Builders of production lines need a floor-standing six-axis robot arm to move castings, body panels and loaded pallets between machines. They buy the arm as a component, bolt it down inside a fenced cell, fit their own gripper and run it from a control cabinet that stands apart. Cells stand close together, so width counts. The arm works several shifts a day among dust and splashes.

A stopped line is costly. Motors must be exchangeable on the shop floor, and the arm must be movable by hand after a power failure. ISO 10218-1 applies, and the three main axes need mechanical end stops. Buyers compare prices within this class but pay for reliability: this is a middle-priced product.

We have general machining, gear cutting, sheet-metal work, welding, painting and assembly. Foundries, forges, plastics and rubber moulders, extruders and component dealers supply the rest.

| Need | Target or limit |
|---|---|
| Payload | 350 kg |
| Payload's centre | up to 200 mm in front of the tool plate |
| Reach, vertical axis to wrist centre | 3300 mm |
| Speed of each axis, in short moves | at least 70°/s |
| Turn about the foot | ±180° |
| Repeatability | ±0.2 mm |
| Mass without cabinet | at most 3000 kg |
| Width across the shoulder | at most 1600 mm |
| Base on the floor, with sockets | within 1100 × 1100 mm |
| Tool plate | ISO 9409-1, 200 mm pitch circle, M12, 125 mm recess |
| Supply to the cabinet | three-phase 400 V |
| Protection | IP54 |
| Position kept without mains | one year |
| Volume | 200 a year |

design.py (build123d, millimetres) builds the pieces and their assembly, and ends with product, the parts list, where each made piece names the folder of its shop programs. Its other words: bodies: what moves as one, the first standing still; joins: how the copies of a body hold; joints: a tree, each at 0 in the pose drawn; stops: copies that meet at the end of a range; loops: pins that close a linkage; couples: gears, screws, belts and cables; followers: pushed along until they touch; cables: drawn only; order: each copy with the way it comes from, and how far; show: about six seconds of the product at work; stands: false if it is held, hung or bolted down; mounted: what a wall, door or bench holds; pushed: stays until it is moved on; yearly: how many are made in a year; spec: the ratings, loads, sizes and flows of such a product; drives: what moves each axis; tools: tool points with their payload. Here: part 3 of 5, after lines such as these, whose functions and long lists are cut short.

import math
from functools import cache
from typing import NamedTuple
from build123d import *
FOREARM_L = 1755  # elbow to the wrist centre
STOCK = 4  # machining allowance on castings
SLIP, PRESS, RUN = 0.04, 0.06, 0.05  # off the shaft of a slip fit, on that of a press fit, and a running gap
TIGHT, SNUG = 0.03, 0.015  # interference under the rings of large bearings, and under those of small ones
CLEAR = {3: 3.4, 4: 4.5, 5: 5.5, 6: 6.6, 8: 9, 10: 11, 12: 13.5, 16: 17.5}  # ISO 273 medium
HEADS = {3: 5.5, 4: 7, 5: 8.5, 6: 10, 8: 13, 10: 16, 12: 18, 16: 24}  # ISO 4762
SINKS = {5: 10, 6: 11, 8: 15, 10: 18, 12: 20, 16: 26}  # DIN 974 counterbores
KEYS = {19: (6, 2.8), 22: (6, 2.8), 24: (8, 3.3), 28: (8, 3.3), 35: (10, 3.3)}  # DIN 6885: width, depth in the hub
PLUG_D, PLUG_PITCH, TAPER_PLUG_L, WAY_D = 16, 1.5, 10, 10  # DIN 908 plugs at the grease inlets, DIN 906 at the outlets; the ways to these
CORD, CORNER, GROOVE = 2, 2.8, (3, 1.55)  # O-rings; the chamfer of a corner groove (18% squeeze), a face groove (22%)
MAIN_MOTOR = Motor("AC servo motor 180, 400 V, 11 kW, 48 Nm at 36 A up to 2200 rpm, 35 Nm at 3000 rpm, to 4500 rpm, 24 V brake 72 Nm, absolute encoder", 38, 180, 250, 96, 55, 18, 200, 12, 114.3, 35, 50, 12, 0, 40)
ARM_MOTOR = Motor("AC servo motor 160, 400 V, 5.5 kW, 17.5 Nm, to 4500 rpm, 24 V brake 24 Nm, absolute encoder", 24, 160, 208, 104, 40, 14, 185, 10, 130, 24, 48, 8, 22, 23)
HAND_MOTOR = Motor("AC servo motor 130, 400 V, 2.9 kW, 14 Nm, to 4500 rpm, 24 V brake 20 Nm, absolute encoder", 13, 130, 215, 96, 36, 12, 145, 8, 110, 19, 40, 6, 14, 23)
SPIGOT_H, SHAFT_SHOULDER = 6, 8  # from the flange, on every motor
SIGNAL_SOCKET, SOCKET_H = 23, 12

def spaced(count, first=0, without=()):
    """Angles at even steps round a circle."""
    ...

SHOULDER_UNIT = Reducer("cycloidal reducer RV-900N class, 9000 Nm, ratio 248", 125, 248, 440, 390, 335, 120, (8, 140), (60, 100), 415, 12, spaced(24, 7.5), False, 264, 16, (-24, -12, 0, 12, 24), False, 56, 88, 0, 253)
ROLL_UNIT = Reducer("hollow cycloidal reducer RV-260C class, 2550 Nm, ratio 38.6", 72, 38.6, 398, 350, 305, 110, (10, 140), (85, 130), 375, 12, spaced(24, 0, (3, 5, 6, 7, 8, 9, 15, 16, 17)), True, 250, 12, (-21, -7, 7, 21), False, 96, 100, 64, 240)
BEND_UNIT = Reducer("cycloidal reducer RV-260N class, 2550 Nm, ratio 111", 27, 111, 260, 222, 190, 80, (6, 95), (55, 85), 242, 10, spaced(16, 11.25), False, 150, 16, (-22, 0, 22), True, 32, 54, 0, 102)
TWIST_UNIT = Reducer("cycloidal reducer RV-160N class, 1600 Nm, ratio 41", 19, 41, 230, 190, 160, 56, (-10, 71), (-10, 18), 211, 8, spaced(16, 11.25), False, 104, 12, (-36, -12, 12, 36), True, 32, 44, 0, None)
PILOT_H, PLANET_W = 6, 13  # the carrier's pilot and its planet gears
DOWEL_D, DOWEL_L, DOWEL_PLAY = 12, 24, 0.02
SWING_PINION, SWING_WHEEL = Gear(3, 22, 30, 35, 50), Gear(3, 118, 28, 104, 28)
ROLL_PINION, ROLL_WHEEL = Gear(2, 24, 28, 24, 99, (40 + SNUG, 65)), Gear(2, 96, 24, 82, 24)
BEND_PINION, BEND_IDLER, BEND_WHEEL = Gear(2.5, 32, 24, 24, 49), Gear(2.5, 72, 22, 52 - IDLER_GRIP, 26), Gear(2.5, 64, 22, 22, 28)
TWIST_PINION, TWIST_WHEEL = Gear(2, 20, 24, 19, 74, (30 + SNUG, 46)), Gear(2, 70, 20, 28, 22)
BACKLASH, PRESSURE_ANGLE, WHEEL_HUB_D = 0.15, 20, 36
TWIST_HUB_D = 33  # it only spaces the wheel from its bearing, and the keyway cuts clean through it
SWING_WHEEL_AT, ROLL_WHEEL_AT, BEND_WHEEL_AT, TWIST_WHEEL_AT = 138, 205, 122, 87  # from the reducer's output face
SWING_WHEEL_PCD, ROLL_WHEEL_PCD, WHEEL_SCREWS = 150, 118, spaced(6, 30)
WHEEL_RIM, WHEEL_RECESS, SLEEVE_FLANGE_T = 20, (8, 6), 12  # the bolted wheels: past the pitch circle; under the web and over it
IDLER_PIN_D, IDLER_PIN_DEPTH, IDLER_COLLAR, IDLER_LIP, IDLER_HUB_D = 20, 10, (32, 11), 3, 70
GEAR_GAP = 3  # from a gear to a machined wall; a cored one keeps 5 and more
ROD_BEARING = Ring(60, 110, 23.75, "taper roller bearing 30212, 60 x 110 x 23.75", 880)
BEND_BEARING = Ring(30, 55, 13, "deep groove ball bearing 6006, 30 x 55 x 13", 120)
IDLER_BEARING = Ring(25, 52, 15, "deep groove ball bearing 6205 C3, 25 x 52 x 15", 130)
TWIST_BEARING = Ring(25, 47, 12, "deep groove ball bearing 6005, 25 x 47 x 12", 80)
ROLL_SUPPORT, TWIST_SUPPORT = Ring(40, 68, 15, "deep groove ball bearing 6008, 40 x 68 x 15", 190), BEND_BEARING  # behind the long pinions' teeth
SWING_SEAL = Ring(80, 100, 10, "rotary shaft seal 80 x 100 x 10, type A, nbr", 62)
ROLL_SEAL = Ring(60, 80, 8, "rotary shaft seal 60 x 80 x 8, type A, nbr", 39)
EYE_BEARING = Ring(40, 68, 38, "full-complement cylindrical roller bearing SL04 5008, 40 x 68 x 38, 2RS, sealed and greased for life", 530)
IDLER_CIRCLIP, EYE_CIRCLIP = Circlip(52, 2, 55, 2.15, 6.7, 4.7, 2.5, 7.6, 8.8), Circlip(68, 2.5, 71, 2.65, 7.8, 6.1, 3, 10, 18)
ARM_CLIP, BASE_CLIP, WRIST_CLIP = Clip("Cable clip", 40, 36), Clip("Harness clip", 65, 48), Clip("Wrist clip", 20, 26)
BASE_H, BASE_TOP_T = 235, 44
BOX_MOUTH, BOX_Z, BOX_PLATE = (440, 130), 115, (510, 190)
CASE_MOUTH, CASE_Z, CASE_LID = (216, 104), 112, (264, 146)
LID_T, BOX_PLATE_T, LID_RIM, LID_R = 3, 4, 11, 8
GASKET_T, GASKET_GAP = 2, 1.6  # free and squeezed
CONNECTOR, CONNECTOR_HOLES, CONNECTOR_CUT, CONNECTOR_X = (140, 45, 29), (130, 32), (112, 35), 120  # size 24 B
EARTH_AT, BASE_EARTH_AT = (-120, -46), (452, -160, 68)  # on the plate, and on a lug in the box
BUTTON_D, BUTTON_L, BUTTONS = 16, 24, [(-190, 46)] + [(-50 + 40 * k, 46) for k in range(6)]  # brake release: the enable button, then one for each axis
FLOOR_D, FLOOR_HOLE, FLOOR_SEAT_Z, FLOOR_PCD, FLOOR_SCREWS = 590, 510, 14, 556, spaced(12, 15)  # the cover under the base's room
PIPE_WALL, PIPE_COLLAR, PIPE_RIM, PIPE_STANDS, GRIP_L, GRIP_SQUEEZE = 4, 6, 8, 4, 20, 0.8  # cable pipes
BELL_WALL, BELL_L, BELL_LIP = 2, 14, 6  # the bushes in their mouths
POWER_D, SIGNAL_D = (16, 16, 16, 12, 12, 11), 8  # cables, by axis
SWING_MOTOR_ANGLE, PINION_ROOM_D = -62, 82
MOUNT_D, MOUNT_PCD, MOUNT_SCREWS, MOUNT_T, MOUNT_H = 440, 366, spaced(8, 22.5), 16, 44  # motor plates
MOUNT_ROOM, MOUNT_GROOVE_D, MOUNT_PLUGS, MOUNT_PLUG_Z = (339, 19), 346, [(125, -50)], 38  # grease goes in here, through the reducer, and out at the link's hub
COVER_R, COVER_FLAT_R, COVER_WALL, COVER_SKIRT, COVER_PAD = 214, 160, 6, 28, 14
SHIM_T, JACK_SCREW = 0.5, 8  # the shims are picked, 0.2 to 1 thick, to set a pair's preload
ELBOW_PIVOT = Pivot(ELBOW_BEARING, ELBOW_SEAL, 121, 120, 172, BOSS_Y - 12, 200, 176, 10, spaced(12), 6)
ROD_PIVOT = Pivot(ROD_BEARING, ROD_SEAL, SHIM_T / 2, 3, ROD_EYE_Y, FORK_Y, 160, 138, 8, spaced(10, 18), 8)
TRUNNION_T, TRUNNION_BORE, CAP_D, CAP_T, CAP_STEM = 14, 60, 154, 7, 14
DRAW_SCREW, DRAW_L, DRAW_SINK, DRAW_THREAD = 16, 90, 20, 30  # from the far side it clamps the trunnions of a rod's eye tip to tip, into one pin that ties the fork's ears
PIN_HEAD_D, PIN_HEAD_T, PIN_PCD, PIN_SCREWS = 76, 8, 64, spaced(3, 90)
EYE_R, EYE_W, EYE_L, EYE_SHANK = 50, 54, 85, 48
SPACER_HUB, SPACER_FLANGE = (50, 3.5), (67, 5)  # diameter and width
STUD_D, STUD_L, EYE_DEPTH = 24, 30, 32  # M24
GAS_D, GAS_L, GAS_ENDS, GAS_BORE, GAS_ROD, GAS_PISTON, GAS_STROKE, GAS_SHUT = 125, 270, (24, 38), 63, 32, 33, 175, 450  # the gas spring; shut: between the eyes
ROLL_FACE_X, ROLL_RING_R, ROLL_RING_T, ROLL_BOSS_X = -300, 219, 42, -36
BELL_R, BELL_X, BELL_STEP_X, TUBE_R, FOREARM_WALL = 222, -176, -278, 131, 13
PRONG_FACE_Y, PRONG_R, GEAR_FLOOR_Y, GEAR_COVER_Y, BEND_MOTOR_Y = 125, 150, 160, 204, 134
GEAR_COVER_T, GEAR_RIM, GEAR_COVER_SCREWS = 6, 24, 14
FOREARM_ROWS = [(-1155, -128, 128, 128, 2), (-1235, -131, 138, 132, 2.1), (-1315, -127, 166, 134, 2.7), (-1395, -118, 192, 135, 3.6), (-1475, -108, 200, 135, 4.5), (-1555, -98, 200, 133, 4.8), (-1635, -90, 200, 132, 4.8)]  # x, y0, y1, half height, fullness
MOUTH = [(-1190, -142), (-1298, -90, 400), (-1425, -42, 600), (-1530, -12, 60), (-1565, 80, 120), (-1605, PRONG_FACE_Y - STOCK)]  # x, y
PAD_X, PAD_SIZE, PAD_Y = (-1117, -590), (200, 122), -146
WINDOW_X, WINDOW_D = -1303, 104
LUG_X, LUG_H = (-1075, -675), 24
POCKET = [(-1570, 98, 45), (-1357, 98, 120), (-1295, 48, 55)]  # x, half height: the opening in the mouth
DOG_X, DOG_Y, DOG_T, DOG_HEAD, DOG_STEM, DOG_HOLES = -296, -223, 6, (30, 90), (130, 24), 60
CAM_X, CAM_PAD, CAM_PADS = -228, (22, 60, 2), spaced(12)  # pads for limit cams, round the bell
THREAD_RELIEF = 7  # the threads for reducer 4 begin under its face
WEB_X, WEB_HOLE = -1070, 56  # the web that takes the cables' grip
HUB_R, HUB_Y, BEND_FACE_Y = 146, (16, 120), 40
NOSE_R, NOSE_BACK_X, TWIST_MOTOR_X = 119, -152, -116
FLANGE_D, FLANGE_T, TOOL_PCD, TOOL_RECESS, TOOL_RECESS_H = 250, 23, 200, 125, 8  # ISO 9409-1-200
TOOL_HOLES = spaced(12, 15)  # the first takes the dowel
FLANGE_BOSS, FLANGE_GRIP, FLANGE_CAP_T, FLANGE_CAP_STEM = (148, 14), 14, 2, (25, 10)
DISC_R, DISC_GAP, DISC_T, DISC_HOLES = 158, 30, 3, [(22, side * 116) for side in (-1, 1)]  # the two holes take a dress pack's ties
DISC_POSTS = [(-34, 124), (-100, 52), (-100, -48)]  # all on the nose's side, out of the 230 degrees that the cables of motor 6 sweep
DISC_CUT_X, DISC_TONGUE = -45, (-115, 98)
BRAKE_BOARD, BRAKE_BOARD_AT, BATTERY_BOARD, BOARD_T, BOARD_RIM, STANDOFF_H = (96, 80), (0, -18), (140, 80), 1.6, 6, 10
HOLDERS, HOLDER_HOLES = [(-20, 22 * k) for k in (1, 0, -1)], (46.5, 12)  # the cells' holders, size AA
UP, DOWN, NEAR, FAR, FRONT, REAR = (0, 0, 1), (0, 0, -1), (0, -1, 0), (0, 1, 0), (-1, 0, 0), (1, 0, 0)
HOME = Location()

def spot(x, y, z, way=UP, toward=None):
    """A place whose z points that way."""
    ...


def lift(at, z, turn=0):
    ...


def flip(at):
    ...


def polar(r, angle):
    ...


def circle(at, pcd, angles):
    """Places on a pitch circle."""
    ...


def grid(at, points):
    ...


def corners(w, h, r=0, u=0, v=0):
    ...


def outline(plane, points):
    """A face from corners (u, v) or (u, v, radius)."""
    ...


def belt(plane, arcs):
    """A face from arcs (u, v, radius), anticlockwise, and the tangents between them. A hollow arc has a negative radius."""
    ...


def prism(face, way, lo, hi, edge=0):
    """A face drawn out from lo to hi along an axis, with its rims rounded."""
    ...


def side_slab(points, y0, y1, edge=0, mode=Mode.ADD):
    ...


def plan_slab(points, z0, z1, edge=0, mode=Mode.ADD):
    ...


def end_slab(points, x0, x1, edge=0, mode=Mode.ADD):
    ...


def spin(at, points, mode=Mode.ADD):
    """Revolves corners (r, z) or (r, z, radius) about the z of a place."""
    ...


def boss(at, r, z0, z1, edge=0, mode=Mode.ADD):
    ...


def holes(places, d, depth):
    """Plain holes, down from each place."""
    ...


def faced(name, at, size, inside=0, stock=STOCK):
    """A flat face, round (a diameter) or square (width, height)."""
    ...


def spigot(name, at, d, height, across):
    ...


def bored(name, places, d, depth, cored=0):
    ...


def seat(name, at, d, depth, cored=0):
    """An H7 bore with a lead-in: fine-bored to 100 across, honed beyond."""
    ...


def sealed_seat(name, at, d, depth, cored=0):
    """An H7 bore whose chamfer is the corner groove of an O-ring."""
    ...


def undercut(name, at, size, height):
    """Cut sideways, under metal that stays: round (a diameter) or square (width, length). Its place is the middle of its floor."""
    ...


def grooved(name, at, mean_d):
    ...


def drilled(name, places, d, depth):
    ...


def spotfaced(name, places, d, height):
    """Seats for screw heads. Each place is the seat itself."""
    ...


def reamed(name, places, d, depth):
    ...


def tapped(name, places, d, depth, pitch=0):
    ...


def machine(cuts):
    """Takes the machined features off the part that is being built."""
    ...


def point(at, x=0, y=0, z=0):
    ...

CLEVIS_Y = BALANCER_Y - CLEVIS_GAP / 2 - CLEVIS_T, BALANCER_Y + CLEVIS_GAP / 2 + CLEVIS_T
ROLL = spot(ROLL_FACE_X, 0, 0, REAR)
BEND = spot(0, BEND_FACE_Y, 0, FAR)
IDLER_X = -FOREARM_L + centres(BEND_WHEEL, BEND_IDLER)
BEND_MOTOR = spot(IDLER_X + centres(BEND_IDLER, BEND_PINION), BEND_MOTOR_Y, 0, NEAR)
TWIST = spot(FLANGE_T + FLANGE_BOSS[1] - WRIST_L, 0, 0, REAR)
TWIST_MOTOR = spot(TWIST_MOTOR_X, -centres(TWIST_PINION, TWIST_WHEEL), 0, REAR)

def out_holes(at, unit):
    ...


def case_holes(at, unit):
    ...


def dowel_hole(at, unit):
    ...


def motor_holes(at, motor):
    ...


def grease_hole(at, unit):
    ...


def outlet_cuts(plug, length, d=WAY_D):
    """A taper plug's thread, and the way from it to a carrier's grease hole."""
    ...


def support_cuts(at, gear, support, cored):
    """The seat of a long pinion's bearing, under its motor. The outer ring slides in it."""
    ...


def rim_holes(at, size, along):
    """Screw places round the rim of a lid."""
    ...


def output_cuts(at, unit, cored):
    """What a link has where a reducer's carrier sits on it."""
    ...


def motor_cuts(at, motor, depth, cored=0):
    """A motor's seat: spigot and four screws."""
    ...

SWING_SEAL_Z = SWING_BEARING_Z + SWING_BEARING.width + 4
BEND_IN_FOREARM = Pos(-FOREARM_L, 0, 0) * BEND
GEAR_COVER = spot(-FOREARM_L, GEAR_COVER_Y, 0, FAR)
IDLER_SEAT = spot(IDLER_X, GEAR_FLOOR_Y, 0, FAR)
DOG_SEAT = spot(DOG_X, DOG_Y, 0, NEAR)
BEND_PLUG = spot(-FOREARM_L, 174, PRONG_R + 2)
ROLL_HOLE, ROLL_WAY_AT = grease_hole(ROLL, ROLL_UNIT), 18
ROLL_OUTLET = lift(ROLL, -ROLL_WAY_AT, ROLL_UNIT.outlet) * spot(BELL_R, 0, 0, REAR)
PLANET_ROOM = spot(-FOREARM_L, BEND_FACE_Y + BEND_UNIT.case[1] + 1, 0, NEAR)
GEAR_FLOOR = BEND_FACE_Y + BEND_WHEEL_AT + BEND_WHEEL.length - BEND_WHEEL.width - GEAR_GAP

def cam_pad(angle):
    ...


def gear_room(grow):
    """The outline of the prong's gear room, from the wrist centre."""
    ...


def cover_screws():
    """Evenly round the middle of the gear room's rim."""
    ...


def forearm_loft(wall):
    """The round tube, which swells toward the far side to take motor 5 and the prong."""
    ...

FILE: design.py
@cache
def forearm_casting():
    axis, inside, joint = spot(0, 0, 0, REAR, FAR), TUBE_R - FOREARM_WALL, FOREARM_ROWS[0][0]
    prong = [(-FOREARM_L - PRONG_R, -PRONG_R, PRONG_R - 1), (-FOREARM_L + 40, -PRONG_R, 300), (-1565, -122, 300), (-1465, -90), (-1465, 90), (-1565, 122, 300), (-FOREARM_L + 40, PRONG_R, 300), (-FOREARM_L - PRONG_R, PRONG_R, PRONG_R - 1)]
    with BuildPart() as room:
        add(forearm_loft(FOREARM_WALL))
        plan_slab([(-1700, BEND_MOTOR_Y + STOCK), (-1363, BEND_MOTOR_Y + STOCK, 10), (-1363, 260), (-1700, 260)], -200, 200, mode=Mode.SUBTRACT)
        side_slab(corners(ARM_MOTOR.side + 2, ARM_MOTOR.side + 2, 14, BEND_MOTOR.position.X), BEND_MOTOR_Y - STOCK, 200, mode=Mode.SUBTRACT)
        plan_slab([*[(x + 9, y + 13, *r) for x, y, *r in MOUTH[:-1]], (-1591, 150), (-1700, 150), (-1700, -200), (MOUTH[0][0], -200)], -200, 200, mode=Mode.SUBTRACT)
        boss(flip(IDLER_SEAT), 18, 0, 42, 6, Mode.SUBTRACT)
        side_slab([(x, -z, r) for x, z, r in POCKET] + POCKET[::-1], -200, 100)
    with BuildPart() as forearm:
        add(forearm_loft(0))
        plan_slab([*MOUTH, (-1700, MOUTH[-1][1]), (-1700, -200), (MOUTH[0][0], -200)], -200, 200, mode=Mode.SUBTRACT)
        side_slab(prong, PRONG_FACE_Y - STOCK - 0.5, GEAR_COVER_Y - 6, 12)
        side_slab([(x - FOREARM_L, z, r) for x, z, r in gear_room(GEAR_RIM)], GEAR_FLOOR_Y - 20, GEAR_COVER_Y + STOCK)
        spin(axis, [(0, joint - 70), (TUBE_R - 7, joint - 70), (TUBE_R + 1, joint - 10, 200), (TUBE_R + 1, -515, 220), (BELL_R, -348, 60), (BELL_R, BELL_STEP_X), (BELL_R - 3, BELL_STEP_X + 3), (BELL_R - 3, BELL_X + STOCK), (0, BELL_X + STOCK)])
        for x in PAD_X:
            side_slab(corners(*PAD_SIZE, 46, x, 0), PAD_Y, -90, 5)
        side_slab(corners(26, 76, 12, -1261, 0), -122, -100, 3)  # pad for a cable clamp
        for x in LUG_X:
            spin(spot(x, 0, TUBE_R), [(0, -12), (20, -12), (14, LUG_H), (0, LUG_H)])
        boss(BEND_PLUG, 16, -20, STOCK)
        side_slab(corners(DOG_HEAD[0] + 4, DOG_HEAD[1] + 4, 6, DOG_X, 0), DOG_Y - STOCK, DOG_Y + 14)
        for angle in CAM_PADS:
            add(prism(outline(Plane.XY, corners(*CAM_PAD[:2], 8)), UP, -10, 0).moved(cam_pad(angle)))
        side_slab(corners(22, 44, 4, -1591, -96), PRONG_FACE_Y - 22, PRONG_FACE_Y + 10)  # lug for the zero mark of axis 5
        # cored rooms
        add(room.part, mode=Mode.SUBTRACT)
        spin(axis, [(0, joint - 75), (inside - 8, joint - 75), (inside + 1, joint + 10), (inside + 1, WEB_X - GRIP_L, 10), (WEB_HOLE / 2, WEB_X - GRIP_L), (WEB_HOLE / 2, WEB_X), (inside + 1, WEB_X, 10), (inside + 1, -510, 200),
                    (BELL_R - 38, -385, 30), (BELL_R - 38, ROLL_FACE_X - 36, 16), (148, ROLL_FACE_X - 36, 4), (144, ROLL_FACE_X - 56, 6), (106, ROLL_FACE_X - 56, 6), (102, ROLL_FACE_X - 36, 4),
                    (44, ROLL_FACE_X - 36), (31, ROLL_FACE_X - 36, 12), (31, ROLL_FACE_X + STOCK),
                    (203, ROLL_FACE_X + STOCK, 6), (203, 0), (0, 0)], Mode.SUBTRACT)
        side_slab([(x - FOREARM_L, z, r) for x, z, r in gear_room(0)], GEAR_FLOOR_Y + 6, 260, mode=Mode.SUBTRACT)
        boss(spot(WINDOW_X, 0, 0, FAR), WINDOW_D / 2, 60, 260, mode=Mode.SUBTRACT)
        boss(BEND_MOTOR, PINION_ROOM_D / 2, BEND_MOTOR_Y - GEAR_COVER_Y, 2 * STOCK, mode=Mode.SUBTRACT)
        boss(BEND_IN_FOREARM, BEND_UNIT.carrier_d / 2 - STOCK, 0, BEND_UNIT.case[1] + PLANET_W + GEAR_GAP - STOCK, mode=Mode.SUBTRACT)
    return forearm.part

FOREARM_CUTS = [
    faced("bell's rim", spot(BELL_X, 0, 0, REAR), 2 * BELL_R + 2, 406),
    bored("carrier face", [lift(ROLL, STOCK + 1)], ROLL_UNIT.carrier_d + 10, STOCK + 1, 62),
    *output_cuts(ROLL, ROLL_UNIT, 62),
    spotfaced("room for the screws' plain shanks", out_holes(lift(ROLL, -THREAD_RELIEF), ROLL_UNIT), CLEAR[12], THREAD_RELIEF),
    tapped("carrier screws", out_holes(lift(ROLL, -THREAD_RELIEF), ROLL_UNIT), 12, 36),
    drilled("grease way", [ROLL_HOLE], WAY_D, ROLL_WAY_AT + 4),
    *outlet_cuts(ROLL_OUTLET, BELL_R - ROLL_UNIT.out_pcd // 2 + 4),
    bored("flange seat", [spot(-FOREARM_L, PRONG_FACE_Y - STOCK - 1, 0, NEAR)], 2 * PRONG_R + 2, STOCK + 1, BEND_UNIT.carrier_d - 2 * STOCK),
    sealed_seat("reducer pilot", spot(-FOREARM_L, PRONG_FACE_Y, 0, NEAR), BEND_UNIT.body_d, 11, BEND_UNIT.carrier_d - 2 * STOCK),
    bored("planets' room", [PLANET_ROOM], BEND_UNIT.carrier_d, PLANET_W + GEAR_GAP - 1),
    tapped("case screws", case_holes(spot(-FOREARM_L, PRONG_FACE_Y, 0, NEAR), BEND_UNIT), 10, 28),
    seat("bearing seat", lift(PLANET_ROOM, 1 - PLANET_W - GEAR_GAP), BEND_BEARING.d, BEND_WHEEL_AT - BEND_UNIT.case[1] - PLANET_W - GEAR_GAP),
    bored("round the hub", [spot(-FOREARM_L, BEND_FACE_Y + BEND_WHEEL_AT, 0, NEAR)], BEND_BEARING.d - 7, 5),
    faced("motor pad", BEND_MOTOR, (ARM_MOTOR.side + 3, ARM_MOTOR.side + 3, 12)),
    *motor_cuts(BEND_MOTOR, ARM_MOTOR, 19, PINION_ROOM_D),
    bored("pinion's way", [lift(BEND_MOTOR, -SPIGOT_H)], PINION_ROOM_D + 2 * STOCK, GEAR_FLOOR_Y + 7 - BEND_MOTOR_Y - SPIGOT_H, PINION_ROOM_D),
    faced("cover face", GEAR_COVER * Pos(130, 0, 0), (490, 244)),
    tapped("cover screws", grid(GEAR_COVER, cover_screws()), 6, 12),
    bored("round the idler", [spot(IDLER_X, GEAR_COVER_Y, 0, FAR)], BEND_IDLER.module * (BEND_IDLER.teeth + 2) + 2 * GEAR_GAP, GEAR_COVER_Y - GEAR_FLOOR - STOCK, 170),
    *[bored(f"under the {name}", [spot(x, GEAR_FLOOR + STOCK, 0, FAR)], gear.module * (gear.teeth + 2) + 2 * GEAR_GAP, STOCK) for name, x, gear in (("wheel", -FOREARM_L, BEND_WHEEL), ("idler", IDLER_X, BEND_IDLER))],
    drilled("way to the reducer", [spot(-FOREARM_L - 60, GEAR_FLOOR, 0, FAR)], WAY_D, 16),
    bored("idler's seat", [lift(IDLER_SEAT, 7)], 40, 7),
    seat("idler pin", IDLER_SEAT, IDLER_PIN_D, IDLER_PIN_DEPTH + 1),
    tapped("idler screw", [lift(IDLER_SEAT, -IDLER_PIN_DEPTH - 1)], 8, 15),
    faced("dog's seat", DOG_SEAT, (DOG_HEAD[0] + 8, DOG_HEAD[1] + 8)),
    tapped("dog screws", circle(DOG_SEAT, DOG_HOLES, (90, 270)), 8, 12),
    tapped("clamp screws", circle(spot(-1261, -122, 0, NEAR), 50, (90, 270)), 8, 10),
    *[tapped("equipment lugs", [spot(x, 0, TUBE_R + LUG_H)], 10, 16) for x in LUG_X],
    *[tapped("cam holes", circle(cam_pad(angle), 38, (90, 270)), 8, 8) for angle in CAM_PADS],
    faced("plug seat", BEND_PLUG, 36),
    tapped("oil plug", [BEND_PLUG], PLUG_D, 15, PLUG_PITCH),
    drilled("oil way", [lift(BEND_PLUG, -15)], 10, 50),
]


@cache
def make_forearm():
    with BuildPart() as forearm:
        add(forearm_casting())
        machine(FOREARM_CUTS)
    return forearm.part


# ================================================================ wrist housing
NOSE_FACE = flip(lift(TWIST, TWIST_UNIT.flange[1]))
TWIST_BEARING_AT = TWIST_WHEEL_AT + TWIST_WHEEL.length
WEB_FACE = spot(0, HUB_Y[0], 0, NEAR)
TWIST_PLUGS = [spot(-186, NOSE_R - 4, 0, FAR), spot(-186, 0, NOSE_R - 4)]  # in and out
BEND_HOLE, BEND_WAY_AT = grease_hole(BEND, BEND_UNIT), 12
BEND_OUTLET = lift(BEND, -BEND_WAY_AT, BEND_UNIT.outlet) * spot(HUB_R, 0, 0, REAR)
WEB_CLIP = WEB_FACE * Rot(0, 0, 126) * Pos(78, -WRIST_CLIP.reach, 0) * Rot(0, 0, 90)


@cache
def wrist_casting():
    axis, front, neck = spot(0, 0, 0, REAR), NOSE_FACE.position.X - STOCK, 56
    with BuildPart() as wrist:
        spin(axis, [(0, -200), (NOSE_R - 1, -200), (NOSE_R + 8, -60), (0, -60)])
        plan_slab([(-220, -200), (-220, -14), (-140, -14, 10), (-125, HUB_Y[0] - 2), (0, HUB_Y[0] - 2), (0, -200)], -200, 200, mode=Mode.SUBTRACT)
        plan_slab(corners(300, 100, 0, -100, HUB_Y[1] + 48), -200, 200, mode=Mode.SUBTRACT)
        spin(axis, [(0, front), (NOSE_R - 7, front), (NOSE_R - 7, -258), (NOSE_R, -252, 4), (NOSE_R, NOSE_BACK_X, 14), (0, NOSE_BACK_X)])
        spin(BEND, [(0, HUB_Y[0] - STOCK - BEND_FACE_Y), (HUB_R, HUB_Y[0] - STOCK - BEND_FACE_Y, 8), (HUB_R, HUB_Y[1] - BEND_FACE_Y, 3), (0, HUB_Y[1] - BEND_FACE_Y)])
        spin(TWIST_MOTOR, [(0, -108), (neck - 18, -108, 20), (neck, -66, 40), (neck, -10), (0, -10)])
        end_slab(corners(HAND_MOTOR.side + 2, HAND_MOTOR.side + 2, 8, TWIST_MOTOR.position.Y, 0), TWIST_MOTOR_X - 14, TWIST_MOTOR_X + STOCK)
        for at in motor_holes(TWIST_MOTOR, HAND_MOTOR):  # the screws' bosses, and a rib from each down the neck
            boss(flip(at), 9, 10, 30, 4)
            side = Plane(TWIST_MOTOR.position, at.position - TWIST_MOTOR.position, (at.position - TWIST_MOTOR.position).cross(Vector(REAR)))
            add(prism(outline(side, [(neck - 6, -10), (HAND_MOTOR.pcd / 2, -10), (HAND_MOTOR.pcd / 2, -22), (neck - 6, -58)]), side.z_dir, -4, 4))
        for x, z, r in ((-142, -18, 10), (-164, 6, 8)):  # small bosses between the ribs
            boss(spot(x, TWIST_MOTOR.position.Y - neck - 7, z, NEAR), r, -16, 0, 3)
        spin(BEND, [(0, STOCK), (135, STOCK, 8), (135, 100), (0, 100)], Mode.SUBTRACT)  # room for reducer 5
        boss(BEND, BEND_UNIT.pilot_d / 2 - STOCK, -40, 10, mode=Mode.SUBTRACT)
        spin(TWIST, [(0, 0), (TWIST_UNIT.body_d / 2 - STOCK, 0), (TWIST_UNIT.body_d / 2 - STOCK, TWIST_BEARING_AT - STOCK, 8), (0, TWIST_BEARING_AT - STOCK)], Mode.SUBTRACT)  # gear room
        mouth, seat_r = TWIST_SUPPORT.width + 2 - SHAFT_SHOULDER - TWIST_PINION.journal[1], TWIST_SUPPORT.d / 2
        spin(TWIST_MOTOR, [(0, -98), (28, -98, 6), (28, mouth - 20), (seat_r - STOCK, mouth - 16), (seat_r - STOCK, mouth), (seat_r + 5, mouth), (36, -20), (48, 10), (0, 10)], Mode.SUBTRACT)  # the pinion's way
    return wrist.part


WRIST_CUTS = [
    faced("nose face", NOSE_FACE, 2 * NOSE_R, TWIST_UNIT.body_d - 2 * STOCK),
    sealed_seat("reducer seat", NOSE_FACE, TWIST_UNIT.body_d, TWIST_UNIT.case[1] - TWIST_UNIT.flange[1] + 2, TWIST_UNIT.body_d - 2 * STOCK),
    tapped("case screws", case_holes(NOSE_FACE, TWIST_UNIT), 8, 19),
    bored("under the wheel", [flip(lift(TWIST, TWIST_BEARING_AT - STOCK))], TWIST_WHEEL.module * (TWIST_WHEEL.teeth + 2) + 4 * GEAR_GAP, STOCK + 1),
    seat("bearing seat", flip(lift(TWIST, TWIST_BEARING_AT + 1)), TWIST_BEARING.d, TWIST_BEARING.width - 1),
    bored("behind the bearing", [flip(lift(TWIST, TWIST_BEARING_AT + TWIST_BEARING.width))], TWIST_BEARING.d - 7, 2),
    faced("motor pad", TWIST_MOTOR, (HAND_MOTOR.side + 5, HAND_MOTOR.side + 4)),
    *motor_cuts(TWIST_MOTOR, HAND_MOTOR, 17, 72),
    *support_cuts(TWIST_MOTOR, TWIST_PINION, TWIST_SUPPORT, TWIST_SUPPORT.d - 2 * STOCK),
    bored("carrier face", [lift(BEND, STOCK + 1)], BEND_UNIT.carrier_d + 10, STOCK + 1, BEND_UNIT.pilot_d - 2 * STOCK),
    *output_cuts(BEND, BEND_UNIT, BEND_UNIT.pilot_d - 2 * STOCK),
    drilled("carrier screws", out_holes(BEND, BEND_UNIT), CLEAR[BEND_UNIT.out_screw], BEND_FACE_Y - HUB_Y[0] + STOCK + 1),
    drilled("grease way", [BEND_HOLE], WAY_D, BEND_WAY_AT + 3),
    *outlet_cuts(BEND_OUTLET, HUB_R - BEND_UNIT.out_pcd // 2 + 4),
    bored("screw seats", [flip(at) for at in out_holes(lift(BEND, HUB_Y[0] - BEND_FACE_Y - STOCK - 1), BEND_UNIT)], SINKS[BEND_UNIT.out_screw], STOCK + 1),
    bored("clip's seat", [lift(WEB_CLIP, STOCK + 1) * Pos(WRIST_CLIP.reach / 2, 0, 0)], 56, STOCK + 1),
    tapped("cable clip", [WEB_CLIP], 8, 15),
    spotfaced("post seats", grid(WEB_FACE, DISC_POSTS), 16, STOCK + 1),
    tapped("disc posts", grid(WEB_FACE, DISC_POSTS), 6, 12),
    *[cut for at in TWIST_PLUGS for cut in (bored("plug seat", [lift(at, 6)], 24, 6), tapped("oil plug", [at], PLUG_D, 30, PLUG_PITCH))],
]


@cache
def make_wrist_housing():
    with BuildPart() as wrist:
        add(wrist_casting())
        machine(WRIST_CUTS)
    return wrist.part


# ================================================================ motor plates and shoulder covers
@cache
def motor_plate_casting():
    low, high, room, ceiling = -PILOT_H, MOUNT_H + SPIGOT_H + STOCK, MOUNT_ROOM[0] / 2, MOUNT_ROOM[1]
    with BuildPart() as plate:
        spin(HOME, [(room + 0.5, low), (MOUNT_D / 2 + 1, low), (MOUNT_D / 2, 12, 3), (203, 12, 2), (202, MOUNT_T + 3, 3), (172, MOUNT_T + 3, 2), (170, 34, 6), (156, MOUNT_H - 4, 10), (116, MOUNT_H - 4),
                    (115, MOUNT_H + STOCK), (62, MOUNT_H + STOCK), (61, high), (41, high), (40, ceiling), (152, ceiling, 10), (room - 1, 8, 4)])
    return plate.part


MOUNT_CUTS = [
    seat("reducer pilot", spot(0, 0, -PILOT_H, DOWN), SHOULDER_UNIT.body_d, PILOT_H, MOUNT_ROOM[0] - 2),
    grooved("O-ring groove", spot(0, 0, 0, DOWN), MOUNT_GROOVE_D),
    faced("spigot's end", spot(0, 0, MOUNT_H + SPIGOT_H), 126, 80),
    spigot("spigot and cover face", spot(0, 0, MOUNT_H + SPIGOT_H), MAIN_MOTOR.spigot - SLIP, SPIGOT_H, 233),
    tapped("motor screws", motor_holes(spot(0, 0, MOUNT_H), MAIN_MOTOR), MAIN_MOTOR.screw, 16),
    bored("plug seat", grid(spot(0, 0, MOUNT_PLUG_Z + 3), MOUNT_PLUGS), 24, 3),
    tapped("grease plug", grid(spot(0, 0, MOUNT_PLUG_Z), MOUNT_PLUGS), PLUG_D, MOUNT_PLUG_Z - MOUNT_ROOM[1] + 3, PLUG_PITCH),
    bored("screw seats", circle(spot(0, 0, MOUNT_T + STOCK), MOUNT_PCD, MOUNT_SCREWS), 20, STOCK),
    drilled("plate screws", circle(spot(0, 0, MOUNT_T), MOUNT_PCD, MOUNT_SCREWS), CLEAR[10], MOUNT_T + 1),
]


@cache
def make_motor_plate():
    with BuildPart() as plate:
        add(motor_plate_casting())
        machine(MOUNT_CUTS)
    return plate.part


@cache
def cover_casting():
    hole, inner = MAIN_MOTOR.spigot // 2 - STOCK, COVER_R - COVER_WALL
    with BuildPart() as cover:
        spin(HOME, [(inner, -COVER_SKIRT), (COVER_R, -COVER_SKIRT), (COVER_R - 0.5, -16, 10), (COVER_FLAT_R, COVER_WALL, 40), (hole, COVER_WALL), (hole + 0.5, -STOCK), (117, -STOCK), (118, 0),
                    (COVER_FLAT_R - 2, 0, 34), (inner - 0.5, -20, 4)])
        with BuildSketch(Plane.XY.offset(COVER_WALL - 1)):
            RectangleRounded(MAIN_MOTOR.side + 6, MAIN_MOTOR.side + 6, 14)
        extrude(amount=COVER_PAD + STOCK - COVER_WALL + 1, taper=2)
        spin(HOME, [(0, 0), (hole, 0), (hole, COVER_WALL), (hole + 0.5, 20), (0, 20)], Mode.SUBTRACT)
    return cover.part


COVER_CUTS = [
    faced("plate face", spot(0, 0, 0, DOWN), 238, 106),
    sealed_seat("plate's spigot", spot(0, 0, 0, DOWN), MAIN_MOTOR.spigot, COVER_PAD / 2, 106),  # one bore centres the motor on the plate
    faced("motor pad", spot(0, 0, COVER_PAD), (MAIN_MOTOR.side + 8, MAIN_MOTOR.side + 8)),
    sealed_seat("motor spigot", spot(0, 0, COVER_PAD), MAIN_MOTOR.spigot, COVER_PAD / 2 + 1, 106),
    drilled("motor screws", motor_holes(spot(0, 0, COVER_PAD), MAIN_MOTOR), CLEAR[MAIN_MOTOR.screw], COVER_PAD + 1),
    drilled("way to the plug", grid(spot(0, 0, COVER_WALL), MOUNT_PLUGS), 24, COVER_WALL + 1),
]


@cache
def make_shoulder_cover():
    with BuildPart() as cover:
        add(cover_casting())
        machine(COVER_CUTS)
    return cover.part


# ================================================================ gears
def tip_r(gear):
    return gear.module * (gear.teeth / 2 + 1)


def root_r(gear):
    return gear.module * (gear.teeth / 2 - 1.25)


def tooth_outline(gear):
    """Involute teeth; the first is centred on x."""
    pitch_r, slope = gear.module * gear.teeth / 2, math.radians(PRESSURE_ANGLE)
    base_r = pitch_r * math.cos(slope)

    def half(r):
        roll = math.acos(min(base_r / r, 1))
        return math.degrees((math.pi * gear.module / 2 - BACKLASH) / (2 * pitch_r) + math.tan(slope) - slope - math.tan(roll) + roll)

    radii, edges = (max(base_r, root_r(gear)), pitch_r, tip_r(gear)), []
    for middle in spaced(gear.teeth):
        rising, falling = ([polar(r, middle + side * half(r)) for r in radii] for side in (-1, 1))
        foot, heel, following = (polar(root_r(gear), middle + a) for a in (-half(radii[0]), half(radii[0]), 360 / gear.teeth - half(radii[0])))
        edges += [Edge.make_three_point_arc(*rising), Edge.make_line(rising[-1], falling[-1]), Edge.make_three_point_arc(*falling[::-1]), Edge.make_line(heel, following)]
        if base_r > root_r(gear):
            edges += [Edge.make_line(foot, rising[0]), Edge.make_line(falling[0], heel)]
    return Face(Wire(edges))


def keyed_blank(gear, hub_d):
    """A hub on z = 0, and the teeth at the far end."""
    r, start = gear.bore / 2, gear.length - gear.width
    return [(r + 0.5, 0), (hub_d / 2, 0), (hub_d / 2, start), (tip_r(gear), start), (tip_r(gear), gear.length), (r + 0.5, gear.length), (r, gear.length - 0.5), (r, 0.5)]


def bolted_blank(gear, pcd):
    """A web between two recesses: the lower takes the reducer's flange, the upper the screws' heads."""
    r, rim, low, high = gear.bore / 2, (pcd + WHEEL_RIM) / 2, WHEEL_RECESS[0], gear.width - WHEEL_RECESS[1]
    return [(rim + 1, 0), (tip_r(gear), 0), (tip_r(gear), gear.width), (rim + 1, gear.width), (rim + 1, high), (r, high), (r, low + 1), (r + 1, low), (rim + 1, low)]


def wheel_cuts(gear, pcd):
    return [drilled("wheel screws", circle(spot(0, 0, gear.width - WHEEL_RECESS[1]), pcd, WHEEL_SCREWS), CLEAR[8], gear.width - sum(WHEEL_RECESS) + 1)]


IDLER_SEAT_L = BEND_IDLER.length - IDLER_LIP
IDLER_GROOVE = undercut("circlip's groove", spot(0, 0, IDLER_SEAT_L - IDLER_BEARING.width - IDLER_CIRCLIP.slot), IDLER_CIRCLIP.groove, IDLER_CIRCLIP.slot)


def idler_blank():
    """The bearing goes in at the hub, up to a lip, and a circlip follows it."""
    gear, r = BEND_IDLER, BEND_IDLER.bore / 2
    return [(r + 1, 0), *keyed_blank(gear, IDLER_HUB_D)[1:5], (r - 3, gear.length), (r - 3, IDLER_SEAT_L), (r, IDLER_SEAT_L), (r, 1)]


def pinion_blank(gear):
    section = keyed_blank(gear, 2 * math.floor(root_r(gear) - 0.5))
    if gear.journal:
        r, long = gear.journal[0] / 2, gear.journal[1]
        section[1:2] = [(r - 0.5, 0), (r, 1), (r, long), (section[1][0], long)]
    return section


def cut_teeth(gear):
    with BuildSketch(Plane.XY.offset(gear.length - gear.width)) as gaps:
        Circle(tip_r(gear) + 1)
        add(tooth_outline(gear), mode=Mode.SUBTRACT)
    extrude(gaps.sketch, gear.width, mode=Mode.SUBTRACT)


def cut_keyway(gear):
    width, depth = KEYS[gear.bore]  # DIN 6885
    plan_slab(corners(gear.bore / 2 + depth, width, 0, (gear.bore / 2 + depth) / 2), 0, gear.length, mode=Mode.SUBTRACT)


def pinion(gear):
    with BuildPart() as part:
        spin(HOME, pinion_blank(gear))
        cut_keyway(gear)
        cut_teeth(gear)
    return part.part


def keyed_wheel(gear, hub_d):
    with BuildPart() as wheel:
        spin(HOME, keyed_blank(gear, hub_d))
        cut_keyway(gear)
        cut_teeth(gear)
    return wheel.part


def bolted_wheel(gear, pcd):
    with BuildPart() as wheel:
        spin(HOME, bolted_blank(gear, pcd))
        machine(wheel_cuts(gear, pcd))
        cut_teeth(gear)
    return wheel.part


def make_swing_pinion():
    return pinion(SWING_PINION)


def make_roll_pinion():
    return pinion(ROLL_PINION)


def make_bend_pinion():
    return pinion(BEND_PINION)


def make_twist_pinion():
    return pinion(TWIST_PINION)


def make_swing_wheel():
    return bolted_wheel(SWING_WHEEL, SWING_WHEEL_PCD)


def make_roll_wheel():
    return bolted_wheel(ROLL_WHEEL, ROLL_WHEEL_PCD)


def make_bend_wheel():
    return keyed_wheel(BEND_WHEEL, WHEEL_HUB_D)


def make_twist_wheel():
    return keyed_wheel(TWIST_WHEEL, TWIST_HUB_D)


def make_idler():
    with BuildPart() as idler:
        spin(HOME, idler_blank())
        machine([IDLER_GROOVE])
        cut_teeth(BEND_IDLER)
    return idler.part


def turned(profile, cuts=()):
    with BuildPart() as part:
        spin(HOME, profile)
        machine(cuts)
    return part.part


def idler_pin_profile():
    foot, collar, journal, bore = (IDLER_PIN_D - SLIP) / 2, IDLER_COLLAR[0] / 2, (IDLER_BEARING.bore - SNUG) / 2, CLEAR[8] / 2
    low, step, top = -IDLER_PIN_DEPTH, IDLER_COLLAR[1], IDLER_COLLAR[1] + IDLER_BEARING.width - 0.5
    return [(bore, low), (foot - 1, low), (foot, low + 1), (foot, 0), (collar, 0), (collar, step), (journal, step), (journal, top - 1), (journal - 1, top), (bore, top)]


def make_idler_pin():
    return turned(idler_pin_profile())


# ================================================================ cable pipes
SWING_PIPE_L = SWING_SEAL_Z + SWING_SEAL.width - BASE_H + PILOT_H + PIPE_COLLAR + PIPE_STANDS
ROLL_PIPE_L = ROLL_BOSS_X - ROLL_FACE_X + PILOT_H + PIPE_COLLAR + PIPE_STANDS


def pipe_profile(seal, length):
    """A collar that is pressed in and clamped by the carrier's pilot, a corner for its O-ring, and a lead-in for the seal's lip."""
    r, bore, collar = seal.bore / 2, seal.bore / 2 - PIPE_WALL, seal.bore / 2 + PIPE_RIM + PRESS / 2
    return [(bore + 1, 0), (collar - CORNER, 0), (collar, CORNER), (collar, PIPE_COLLAR), (r, PIPE_COLLAR), (r, length - 4), (r - 1.5, length), (bore + 1, length), (bore, length - 1), (bore, 1)]


def make_swing_pipe():
    return turned(pipe_profile(SWING_SEAL, SWING_PIPE_L))


def make_roll_pipe():
    return turned(pipe_profile(ROLL_SEAL, ROLL_PIPE_L))


# each cable's place in the pipes: in that of axis 1 by axis and kind, in that of axis 4 for the last two axes
SWING_WAYS = {(axis, signal): polar((23.5, 10)[signal], (-60, 60, -120, 120, 180, 0)[axis] + 30 * signal) for axis in range(6) for signal in (0, 1)}
ROLL_WAYS = {(axis, signal): polar(13, 90 + 180 * axis + 90 * signal) for axis in (4, 5) for signal in (0, 1)}


def make_cable_grip(d, ways):
    """A split rubber plug with a hole for each cable, so that they twist along their free length and not at their plugs."""
    with BuildPart() as grip:
        boss(HOME, d / 2 + GRIP_SQUEEZE, 0, GRIP_L, 2)
        for (axis, signal), (x, y) in ways.items():
            boss(spot(x, y, 0), (SIGNAL_D if signal else POWER_D[axis]) / 2, -1, GRIP_L + 1, mode=Mode.SUBTRACT)
    return grip.part


def make_swing_grip():
    return make_cable_grip(SWING_SEAL.d, SWING_WAYS)


def make_roll_grip():
    return make_cable_grip(WEB_HOLE, ROLL_WAYS)


@cache
def make_bell_bush(seal):
    """It keeps the cables off the edge of a pipe's mouth, which lies on z = 0."""
    r = seal.bore / 2 - PIPE_WALL
    return turned([(r - BELL_WALL, -BELL_L), (r + PRESS / 2, -BELL_L), (r + PRESS / 2, 0), (r + 2.5, 0), (r + 2.5, BELL_LIP), (r - BELL_WALL, BELL_LIP, BELL_WALL + 2)])


# ================================================================ trunnions and caps
def trunnion_profile(pivot, bore=0):
    """The flange stands on z = 0; the body carries the seal's lip, and the journal slides into the bearing's cone."""
    flange, body, journal = pivot.flange_d / 2, (pivot.seal.bore - SLIP) / 2, (pivot.bearing.bore - SNUG) / 2
    tip, step = (y - pivot.face - SHIM_T for y in (pivot.tip, pivot.seat + pivot.bearing.width))
    outside = [(journal - 1, tip), (journal, tip + 1), (journal, step), (body - 1, step), (body, step + 2.5), (body, 0), (flange, 0), (flange, TRUNNION_T - 1), (flange - 1, TRUNNION_T)]
    return outside + ([(bore / 2 + 1, TRUNNION_T), (bore / 2, TRUNNION_T - 1), (bore / 2, tip)] if bore else [(0, TRUNNION_T), (0, tip)])


def jack_holes(at, pivot):
    return circle(at, pivot.pcd, [sum(pivot.angles[:2]) / 2 + half for half in (0, 180)])


def trunnion_holes(pivot):
    top = spot(0, 0, TRUNNION_T)
    return [bored("counterbores", circle(top, pivot.pcd, pivot.angles), SINKS[pivot.screw], pivot.sink),
            drilled("screw holes", circle(lift(top, -pivot.sink), pivot.pcd, pivot.angles), CLEAR[pivot.screw], TRUNNION_T - pivot.sink + 1),
            tapped("jack holes", jack_holes(top, pivot), JACK_SCREW, TRUNNION_T + 3)]


ROD_TIP, DRAW_HEAD = spot(0, 0, ROD_PIVOT.tip - ROD_PIVOT.face - SHIM_T, DOWN), spot(0, 0, TRUNNION_T - DRAW_SINK)
NEAR_DRAW_CUTS = [tapped("draw screw", [ROD_TIP], DRAW_SCREW, DRAW_THREAD)]
FAR_DRAW_CUTS = [bored("draw screw's head", [lift(DRAW_HEAD, DRAW_SINK)], SINKS[DRAW_SCREW], DRAW_SINK),
                 drilled("draw screw", [DRAW_HEAD], CLEAR[DRAW_SCREW], DRAW_HEAD.position.Z - ROD_TIP.position.Z + 1)]


@cache
def make_elbow_trunnion():
    return turned(trunnion_profile(ELBOW_PIVOT, TRUNNION_BORE), trunnion_holes(ELBOW_PIVOT))


@cache
def make_rod_trunnion():
    return turned(trunnion_profile(ROD_PIVOT), trunnion_holes(ROD_PIVOT) + NEAR_DRAW_CUTS)


@cache
def make_far_rod_trunnion():
    return turned(trunnion_profile(ROD_PIVOT), trunnion_holes(ROD_PIVOT) + FAR_DRAW_CUTS)


def shim(pivot):
    with BuildPart() as sheet:
        with BuildSketch():
            Circle(pivot.flange_d / 2 - 1)
            Circle(pivot.seal.bore / 2 + 0.2, mode=Mode.SUBTRACT)
            with Locations(*circle(HOME, pivot.pcd, pivot.angles), *jack_holes(HOME, pivot)):
                Circle(CLEAR[pivot.screw] / 2, mode=Mode.SUBTRACT)
        extrude(amount=SHIM_T)
    return sheet.part


@cache
def make_elbow_shim():
    return shim(ELBOW_PIVOT)


@cache
def make_rod_shim():
    return shim(ROD_PIVOT)


@cache
def make_tip_shim():  # it sets the preload in a rod's eye, and the shims under the flanges then fill the gaps to the ears
    with BuildPart() as sheet:
        with BuildSketch():
            Circle(ROD_BEARING.bore / 2 - 1)
            Circle(CLEAR[DRAW_SCREW] / 2, mode=Mode.SUBTRACT)
        extrude(amount=SHIM_T)
    return sheet.part


def cap_profile(d, thick, stem_d, stem):
    """A disc on z = 0 with a stem that presses into a bore."""
    r = (stem_d + PRESS) / 2
    return [(0, -stem), (r - 1, -stem), (r, 1 - stem), (r, 0), (d / 2, 0), (d / 2, thick * 0.75), (d / 2 - thick / 4, thick), (0, thick)]


ELBOW_CAP = cap_profile(CAP_D, CAP_T, TRUNNION_BORE, CAP_STEM)
FLANGE_CAP = cap_profile(TOOL_RECESS - 1, FLANGE_CAP_T, *FLANGE_CAP_STEM)
FLANGE_CAP_CUTS = [tapped("jack hole", [spot(0, 0, FLANGE_CAP_T)], 6, FLANGE_CAP_T + FLANGE_CAP_STEM[1] + 2)]  # a screw lifts the cap off the carrier's screws


@cache
def make_elbow_cap():
    return turned(ELBOW_CAP)


def make_flange_cap():
    return turned(FLANGE_CAP, FLANGE_CAP_CUTS)


# ================================================================ tool flange: pitch circle, rim and recess of ISO 9409-1-200; it stands on the carrier, z = 0
FLANGE_H = FLANGE_T + FLANGE_BOSS[1]
RECESS_Z = FLANGE_H - TOOL_RECESS_H - FLANGE_CAP_T


def flange_profile():
    r, back, recess, pilot, stem = FLANGE_D / 2, FLANGE_BOSS[0] / 2, TOOL_RECESS / 2, TWIST_UNIT.pilot_d / 2, FLANGE_CAP_STEM[0] / 2
    return [(pilot + 1, 0), (back, 0), (back, FLANGE_BOSS[1]), (r - 1, FLANGE_BOSS[1]), (r, FLANGE_BOSS[1] + 1), (r, FLANGE_H - 2), (r - 2, FLANGE_H), (recess + 1, FLANGE_H), (recess, FLANGE_H - 1),
            (recess, RECESS_Z), (stem + 0.5, RECESS_Z), (stem, RECESS_Z - 0.5), (stem, PILOT_H + 1), (pilot, PILOT_H + 1), (pilot, 1)]


FLANGE_CUTS = [
    tapped("tool screws", circle(spot(0, 0, FLANGE_H), TOOL_PCD, TOOL_HOLES[1:]), 12, FLANGE_T + 4),
    reamed("tool dowel", circle(spot(0, 0, FLANGE_H), TOOL_PCD, TOOL_HOLES[:1]), 12, 14),
    bored("counterbores", out_holes(spot(0, 0, RECESS_Z), TWIST_UNIT), SINKS[TWIST_UNIT.out_screw], RECESS_Z - FLANGE_GRIP),
    drilled("carrier screws", out_holes(spot(0, 0, FLANGE_GRIP), TWIST_UNIT), TWIST_UNIT.out_screw + 1, FLANGE_GRIP + 1),  # ISO 273 fine
    reamed("carrier dowel", dowel_hole(spot(0, 0, 0, DOWN), TWIST_UNIT), DOWEL_D, DOWEL_L / 2),
]


def make_tool_flange():
    return turned(flange_profile(), FLANGE_CUTS)


# A nitrogen spring pulls with 34 kN when it is shut and 46 kN at the rear end of the range. It is shortest with the arm 26 degrees forward, in the middle of the range,
# and takes 5.4 kNm off axis 2 at full reach and 6.2 kNm at the rear end, so that axis 2 holds under 7.5 kNm everywhere, with or without a load. With a buffer of axis 2
# pressed flat it still has 10 mm of stroke. It is pinned and unpinned with its valve open, when its rod slides by hand, and is charged to 147 bar last of all.
EYE_OUTLINE = [(0, 0, EYE_R), (EYE_R + 8, -EYE_SHANK / 2 - 16, -16), (EYE_L - 3, 3 - EYE_SHANK / 2, 3), (EYE_L - 3, EYE_SHANK / 2 - 3, 3), (EYE_R + 8, EYE_SHANK / 2 + 16, -16)]
EYE_CLIPS = [spot(0, 0, side[2] * EYE_BEARING.width / 2, side) for side in (UP, DOWN)]
EYE_CUTS = [seat("bearing seat", spot(0, 0, EYE_W / 2), EYE_BEARING.d - TIGHT, EYE_W + 1), tapped("stud", [spot(EYE_L, 0, 0, REAR)], STUD_D, EYE_DEPTH),
            *[undercut("circlip's groove", spot(0, 0, z), EYE_CIRCLIP.groove, EYE_CIRCLIP.slot) for z in (EYE_BEARING.width / 2, -EYE_BEARING.width / 2 - EYE_CIRCLIP.slot)]]


@cache
def make_balancer_eye():
    with BuildPart() as eye:
        add(prism(belt(Plane.XY, EYE_OUTLINE), UP, -EYE_W / 2, EYE_W / 2))
        machine(EYE_CUTS)
    return eye.part


def spacer_profile():
    """Its hub bears on the inner ring. Its flange lies in the eye's mouth, which keeps it in line for the pin, and holds the eye off the clevis."""
    bore, hub, flange, step, top = EYE_BEARING.bore / 2 + 0.1, SPACER_HUB[0] / 2, SPACER_FLANGE[0] / 2, SPACER_HUB[1], SPACER_HUB[1] + SPACER_FLANGE[1]
    return [(bore + 1, 0), (hub, 0), (hub, step), (flange, step), (flange, top - 1), (flange - 1, top), (bore + 1, top), (bore, top - 1), (bore, 1)]


@cache
def make_eye_spacer():
    return turned(spacer_profile())

PIN_R, PIN_L = (EYE_BEARING.bore - SNUG) / 2, CLEVIS_Y[1] - CLEVIS_Y[0]
PIN_PROFILE = [(0, -PIN_L), (PIN_R - 1, -PIN_L), (PIN_R, 3 - PIN_L), (PIN_R, 0), (PIN_HEAD_D / 2, 0), (PIN_HEAD_D / 2, PIN_HEAD_T - 1), (PIN_HEAD_D / 2 - 1, PIN_HEAD_T), (0, PIN_HEAD_T)]
PIN_CUTS = [drilled("keeper screws", circle(spot(0, 0, PIN_HEAD_T), PIN_PCD, PIN_SCREWS), CLEAR[5], PIN_HEAD_T + 1)]


@cache
def make_balancer_pin():
    return turned(PIN_PROFILE, PIN_CUTS)


def make_gas_cylinder():
    r, low, high = GAS_D / 2, EYE_L, EYE_L + GAS_L
    with BuildPart() as cylinder:
        spin(HOME, [(0, low - STUD_L), (STUD_D / 2, low - STUD_L), (STUD_D / 2, low), (r - 20, low), (r, low + 14, 6), (r, high, 8), (GAS_ROD / 2 + RUN, high), (GAS_ROD / 2 + RUN, high - GAS_ENDS[1]),
                    (GAS_BORE / 2, high - GAS_ENDS[1]), (GAS_BORE / 2, low + GAS_ENDS[0]), (0, low + GAS_ENDS[0])])
        boss(spot(0, r, low + 40, FAR), 8, -4, 14, 2)  # charging valve
    return cylinder.part


def make_gas_rod():
    """Its shoulder lies on z = 0."""
    r, piston, end = GAS_ROD / 2, GAS_BORE / 2 - RUN, 2 * EYE_L + GAS_ENDS[0] - GAS_SHUT
    return turned([(0, end), (piston, end), (piston, end + GAS_PISTON), (r, end + GAS_PISTON), (r, 0), (STUD_D / 2, 0), (STUD_D / 2, STUD_L), (0, STUD_L)])


# ================================================================ flat pieces
def rim_screws(size, along):
    return [point(at)[:2] for at in rim_holes(HOME, size, along)]


def flat(edge, thickness, bores=(), windows=()):
    """A cut sheet on z = 0. bores: (diameter, places)."""
    with BuildPart() as sheet:
        with BuildSketch():
            add(outline(Plane.XY, edge))
            for window in windows:
                add(outline(Plane.XY, window), mode=Mode.SUBTRACT)
            for d, places in bores:
                with Locations(*[tuple(p) for p in places]):
                    Circle(d / 2, mode=Mode.SUBTRACT)
        extrude(amount=thickness)
    return sheet.part


def connector_screws():
    return [p[:2] for side in (-1, 1) for p in corners(*CONNECTOR_HOLES, 0, side * CONNECTOR_X)]


def board_screws(size, u=0, v=0):
    return [p[:2] for p in corners(size[0] - 2 * BOARD_RIM, size[1] - 2 * BOARD_RIM, 0, u, v)]


def make_connector_plate():
    windows = [corners(*CONNECTOR_CUT, 3, side * CONNECTOR_X) for side in (-1, 1)]
    return flat(corners(*BOX_PLATE, LID_R), BOX_PLATE_T, [(CLEAR[6], [*rim_screws(BOX_PLATE, 4), EARTH_AT]), (4, connector_screws()), (BUTTON_D + 0.2, BUTTONS),
                                                          (CLEAR[3], board_screws(BRAKE_BOARD, *BRAKE_BOARD_AT))], windows)


def make_plate_gasket():
    return flat(corners(*BOX_PLATE, LID_R), GASKET_T, [(CLEAR[6], rim_screws(BOX_PLATE, 4))], [corners(*BOX_MOUTH, 15)])


def make_battery_lid():
    return flat(corners(*CASE_LID, LID_R), LID_T, [(CLEAR[6], rim_screws(CASE_LID, 3)), (CLEAR[3], board_screws(BATTERY_BOARD))])


def make_lid_gasket():
    return flat(corners(*CASE_LID, LID_R), GASKET_T, [(CLEAR[6], rim_screws(CASE_LID, 3))], [corners(*CASE_MOUTH, 8)])


def floor_disc(thickness, hole=0):
    with BuildPart() as disc:
        with BuildSketch():
            Circle(FLOOR_D / 2)
            if hole:
                Circle(hole / 2, mode=Mode.SUBTRACT)
            with Locations(*circle(HOME, FLOOR_PCD, FLOOR_SCREWS)):
                Circle(CLEAR[6] / 2, mode=Mode.SUBTRACT)
        extrude(amount=thickness)
    return disc.part


def make_floor_cover():
    return floor_disc(LID_T)


def make_floor_gasket():
    return floor_disc(GASKET_T, FLOOR_HOLE + 10)


def make_gear_cover():
    return flat(gear_room(GEAR_RIM), GEAR_COVER_T, [(CLEAR[6], cover_screws())])


def make_gear_gasket():
    return flat(gear_room(GEAR_RIM), GASKET_T, [(CLEAR[6], cover_screws())], [gear_room(0)])


def make_roll_dog():
    w, h, reach, stem = DOG_HEAD[0] / 2, DOG_HEAD[1] / 2, DOG_STEM[0], DOG_STEM[1] / 2
    side = [(-w, -h, 5), (w, -h, 5), (w, -stem, 8), (reach, -stem, 4)]
    return flat(side + [(u, -v, r) for u, v, r in side[::-1]], DOG_T, [(CLEAR[8], [(0, DOG_HOLES / 2), (0, -DOG_HOLES / 2)])])


def make_cable_disc():
    with BuildPart() as disc:
        with BuildSketch() as plan:
            Circle(DISC_R)
            with Locations((DISC_CUT_X, 0)):
                Rectangle(2 * DISC_R, 3 * DISC_R, align=(Align.MAX, Align.CENTER), mode=Mode.SUBTRACT)
            with Locations((DISC_TONGUE[0], 0)):
                Rectangle(-DISC_TONGUE[0], 2 * DISC_TONGUE[1], align=(Align.MIN, Align.CENTER))
            fillet([v for v in plan.vertices() if v.X < 0], 12)
            with Locations(*DISC_POSTS, *DISC_HOLES):
                Circle(CLEAR[6] / 2, mode=Mode.SUBTRACT)
        extrude(amount=DISC_T)
    return disc.part


def bare_board(size, *bores):
    return flat(corners(*size), BOARD_T, [(3.2, board_screws(size)), *bores])


def make_brake_board():
    return bare_board(BRAKE_BOARD)


def make_battery_board():
    return bare_board(BATTERY_BOARD, (2.6, [(x + side * HOLDER_HOLES[0] / 2, y - side * HOLDER_HOLES[1] / 2) for x, y in HOLDERS for side in (-1, 1)]))


# ================================================================ bought: motors
def ring(r0, r1, z0, z1, mode=Mode.ADD):
    spin(HOME, [(r0, z0), (r1, z0), (r1, z1), (r0, z1)], mode)


def octagon(side, cut):
    h = side / 2
    return [(a * u, b * v) for a, b, order in ((1, -1, 1), (1, 1, -1), (-1, 1, 1), (-1, -1, -1)) for u, v in ((h - cut, h), (h, h - cut))[::order]]


def motor_rooms(motor):
    """The radius of the rooms inside, and where the windings' and the brake's end."""
    return round(0.39 * motor.side), round(0.72 * motor.length), motor.length - 8


def sockets(at, motor):
    """Power, then signal."""
    return [at * spot(motor.side / 2 + 3, 0, motor.length - 3 * motor.socket // 2, REAR), at * spot(motor.cap_side / 2 + 3 + motor.riser, 0, motor.length + motor.cap_length / 2, REAR)]


@cache
def make_motor_housing(motor):
    r, windings, brake = motor_rooms(motor)
    hole, end = motor.pcd / 2 / math.sqrt(2), motor.length + motor.cap_length
    with BuildPart() as housing:
        plan_slab(corners(motor.side, motor.side, 12), 0, motor.flange)
        plan_slab(octagon(motor.side - 3, 12), motor.flange, windings)
        plan_slab(octagon(motor.side, 12), windings, motor.length, 2)
        plan_slab(octagon(motor.cap_side, motor.cap_side / 6), motor.length - 3, end, 3)
        boss(flip(HOME), (motor.spigot - SLIP) / 2, 0, SPIGOT_H, 0.5)
        for room, top in ((HEADS[motor.screw] / 2 + 1.5, motor.length), (HEADS[motor.screw] / 2 + 8, windings)):  # ways for the screws and their key
            for a, b in ((1, 1), (1, -1), (-1, 1), (-1, -1)):
                near = hole - room
                plan_slab([(a * near, b * near, room), (a * motor.side, b * near), (a * motor.side, b * motor.side), (a * near, b * motor.side)], motor.flange, top, mode=Mode.SUBTRACT)
        holes(motor_holes(lift(HOME, motor.flange), motor), CLEAR[motor.screw], motor.flange)
        for at, d, rise in zip(sockets(HOME, motor), (motor.socket, SIGNAL_SOCKET), (8, 8 + motor.riser)):
            add(prism(outline(Plane.XY, corners(d + 5, d + 7, 4)), UP, -rise, 0).moved(at))
            boss(at, d / 2, 0, SOCKET_H, 1)
        journal = motor.shaft / 2 + 3 + RUN
        spin(HOME, [(0, -SPIGOT_H), (journal, -SPIGOT_H), (journal, motor.flange + 6), (r, motor.flange + 6), (r, windings), (journal, windings), (journal, windings + 12), (r - 6, windings + 12), (r - 6, brake),
                    (motor.cap_side / 2 - 8, brake), (motor.cap_side / 2 - 8, end - 5), (0, end - 5)], Mode.SUBTRACT)
    return housing.part


@cache
def make_motor_stator(motor):
    r, windings, _ = motor_rooms(motor)
    low, high, bore = motor.flange + 10, windings - 4, round(0.6 * r)
    with BuildPart() as stator:
        spin(HOME, [(bore + 4, low, 4), (r - 6, low, 4), (r - 6, low + 16), (r, low + 16), (r, high - 16), (r - 6, high - 16), (r - 6, high, 4), (bore + 4, high, 4), (bore + 4, high - 16), (bore, high - 16), (bore, low + 16), (bore + 4, low + 16)])
    return stator.part


def add_key(d, z0, z1):
    """DIN 6885, on x."""
    width, depth = KEYS[d]
    end_slab(corners(width - SLIP, z1 - z0, width / 2 - 0.1, 0, (z0 + z1) / 2), 0, d / 2 + depth - 0.3)


def motor_end_thread(motor):
    return [tapped("end screw", [spot(0, 0, -motor.shaft_length, DOWN)], motor.end_screw, 2.5 * motor.end_screw)]


@cache
def make_motor_rotor(motor):
    r, windings, brake = motor_rooms(motor)
    shaft, journal, magnets = (motor.shaft - SLIP) / 2, motor.shaft / 2 + 3, round(0.6 * r) - 0.8
    low, high, tip = motor.flange + 6 + RUN, windings - RUN, -motor.shaft_length
    with BuildPart() as rotor:
        spin(HOME, [(0, tip), (shaft - 1, tip), (shaft, tip + 1), (shaft, -SHAFT_SHOULDER), (journal, -SHAFT_SHOULDER), (journal, low), (journal + 4, low), (journal + 4, low + 20), (magnets, low + 20), (magnets, high - 20),
                    (journal + 4, high - 20), (journal + 4, high), (journal, high), (journal, brake - 2), (5, brake - 2), (5, brake + 22), (0, brake + 22)])
        add_key(motor.shaft, tip + 3, -SHAFT_SHOULDER - 2)
        machine(motor_end_thread(motor))
    return rotor.part


@cache
def make_motor_brake(motor):
    r, windings, brake = motor_rooms(motor)
    with BuildPart() as magnet:
        ring(motor.shaft / 2 + 3.5, r - 8, windings + 12, brake - 4)
    return magnet.part


@cache
def make_motor_encoder(motor):
    brake = motor_rooms(motor)[2]
    with BuildPart() as encoder:
        ring(5.5, motor.cap_side / 2 - 8, brake + 2, brake + 6)
        ring(5.5, 24, brake + 6, brake + 28)
    return encoder.part


def outlet(d):
    """Where the cable leaves an angled plug."""
    return spot(d + 9, 0, 14 + d / 2, REAR)


@cache
def make_motor_plug(d):
    with BuildPart() as plug:
        boss(HOME, d / 2 + 3, 0, d + 17, 3)
        boss(outlet(d), d / 2 - 2, -d - 9, 0, 2)
        boss(HOME, d / 2, 0, SOCKET_H + 1, mode=Mode.SUBTRACT)
    return plug.part


ECCENTRIC = 2


def layers(unit):
    """Where the carrier's two flanges end and begin."""
    return max(round(0.3 * unit.case[1]), 28), round(0.78 * unit.case[1]), unit.case[1]


def crank_size(unit):
    return round(unit.crank_r / 7)
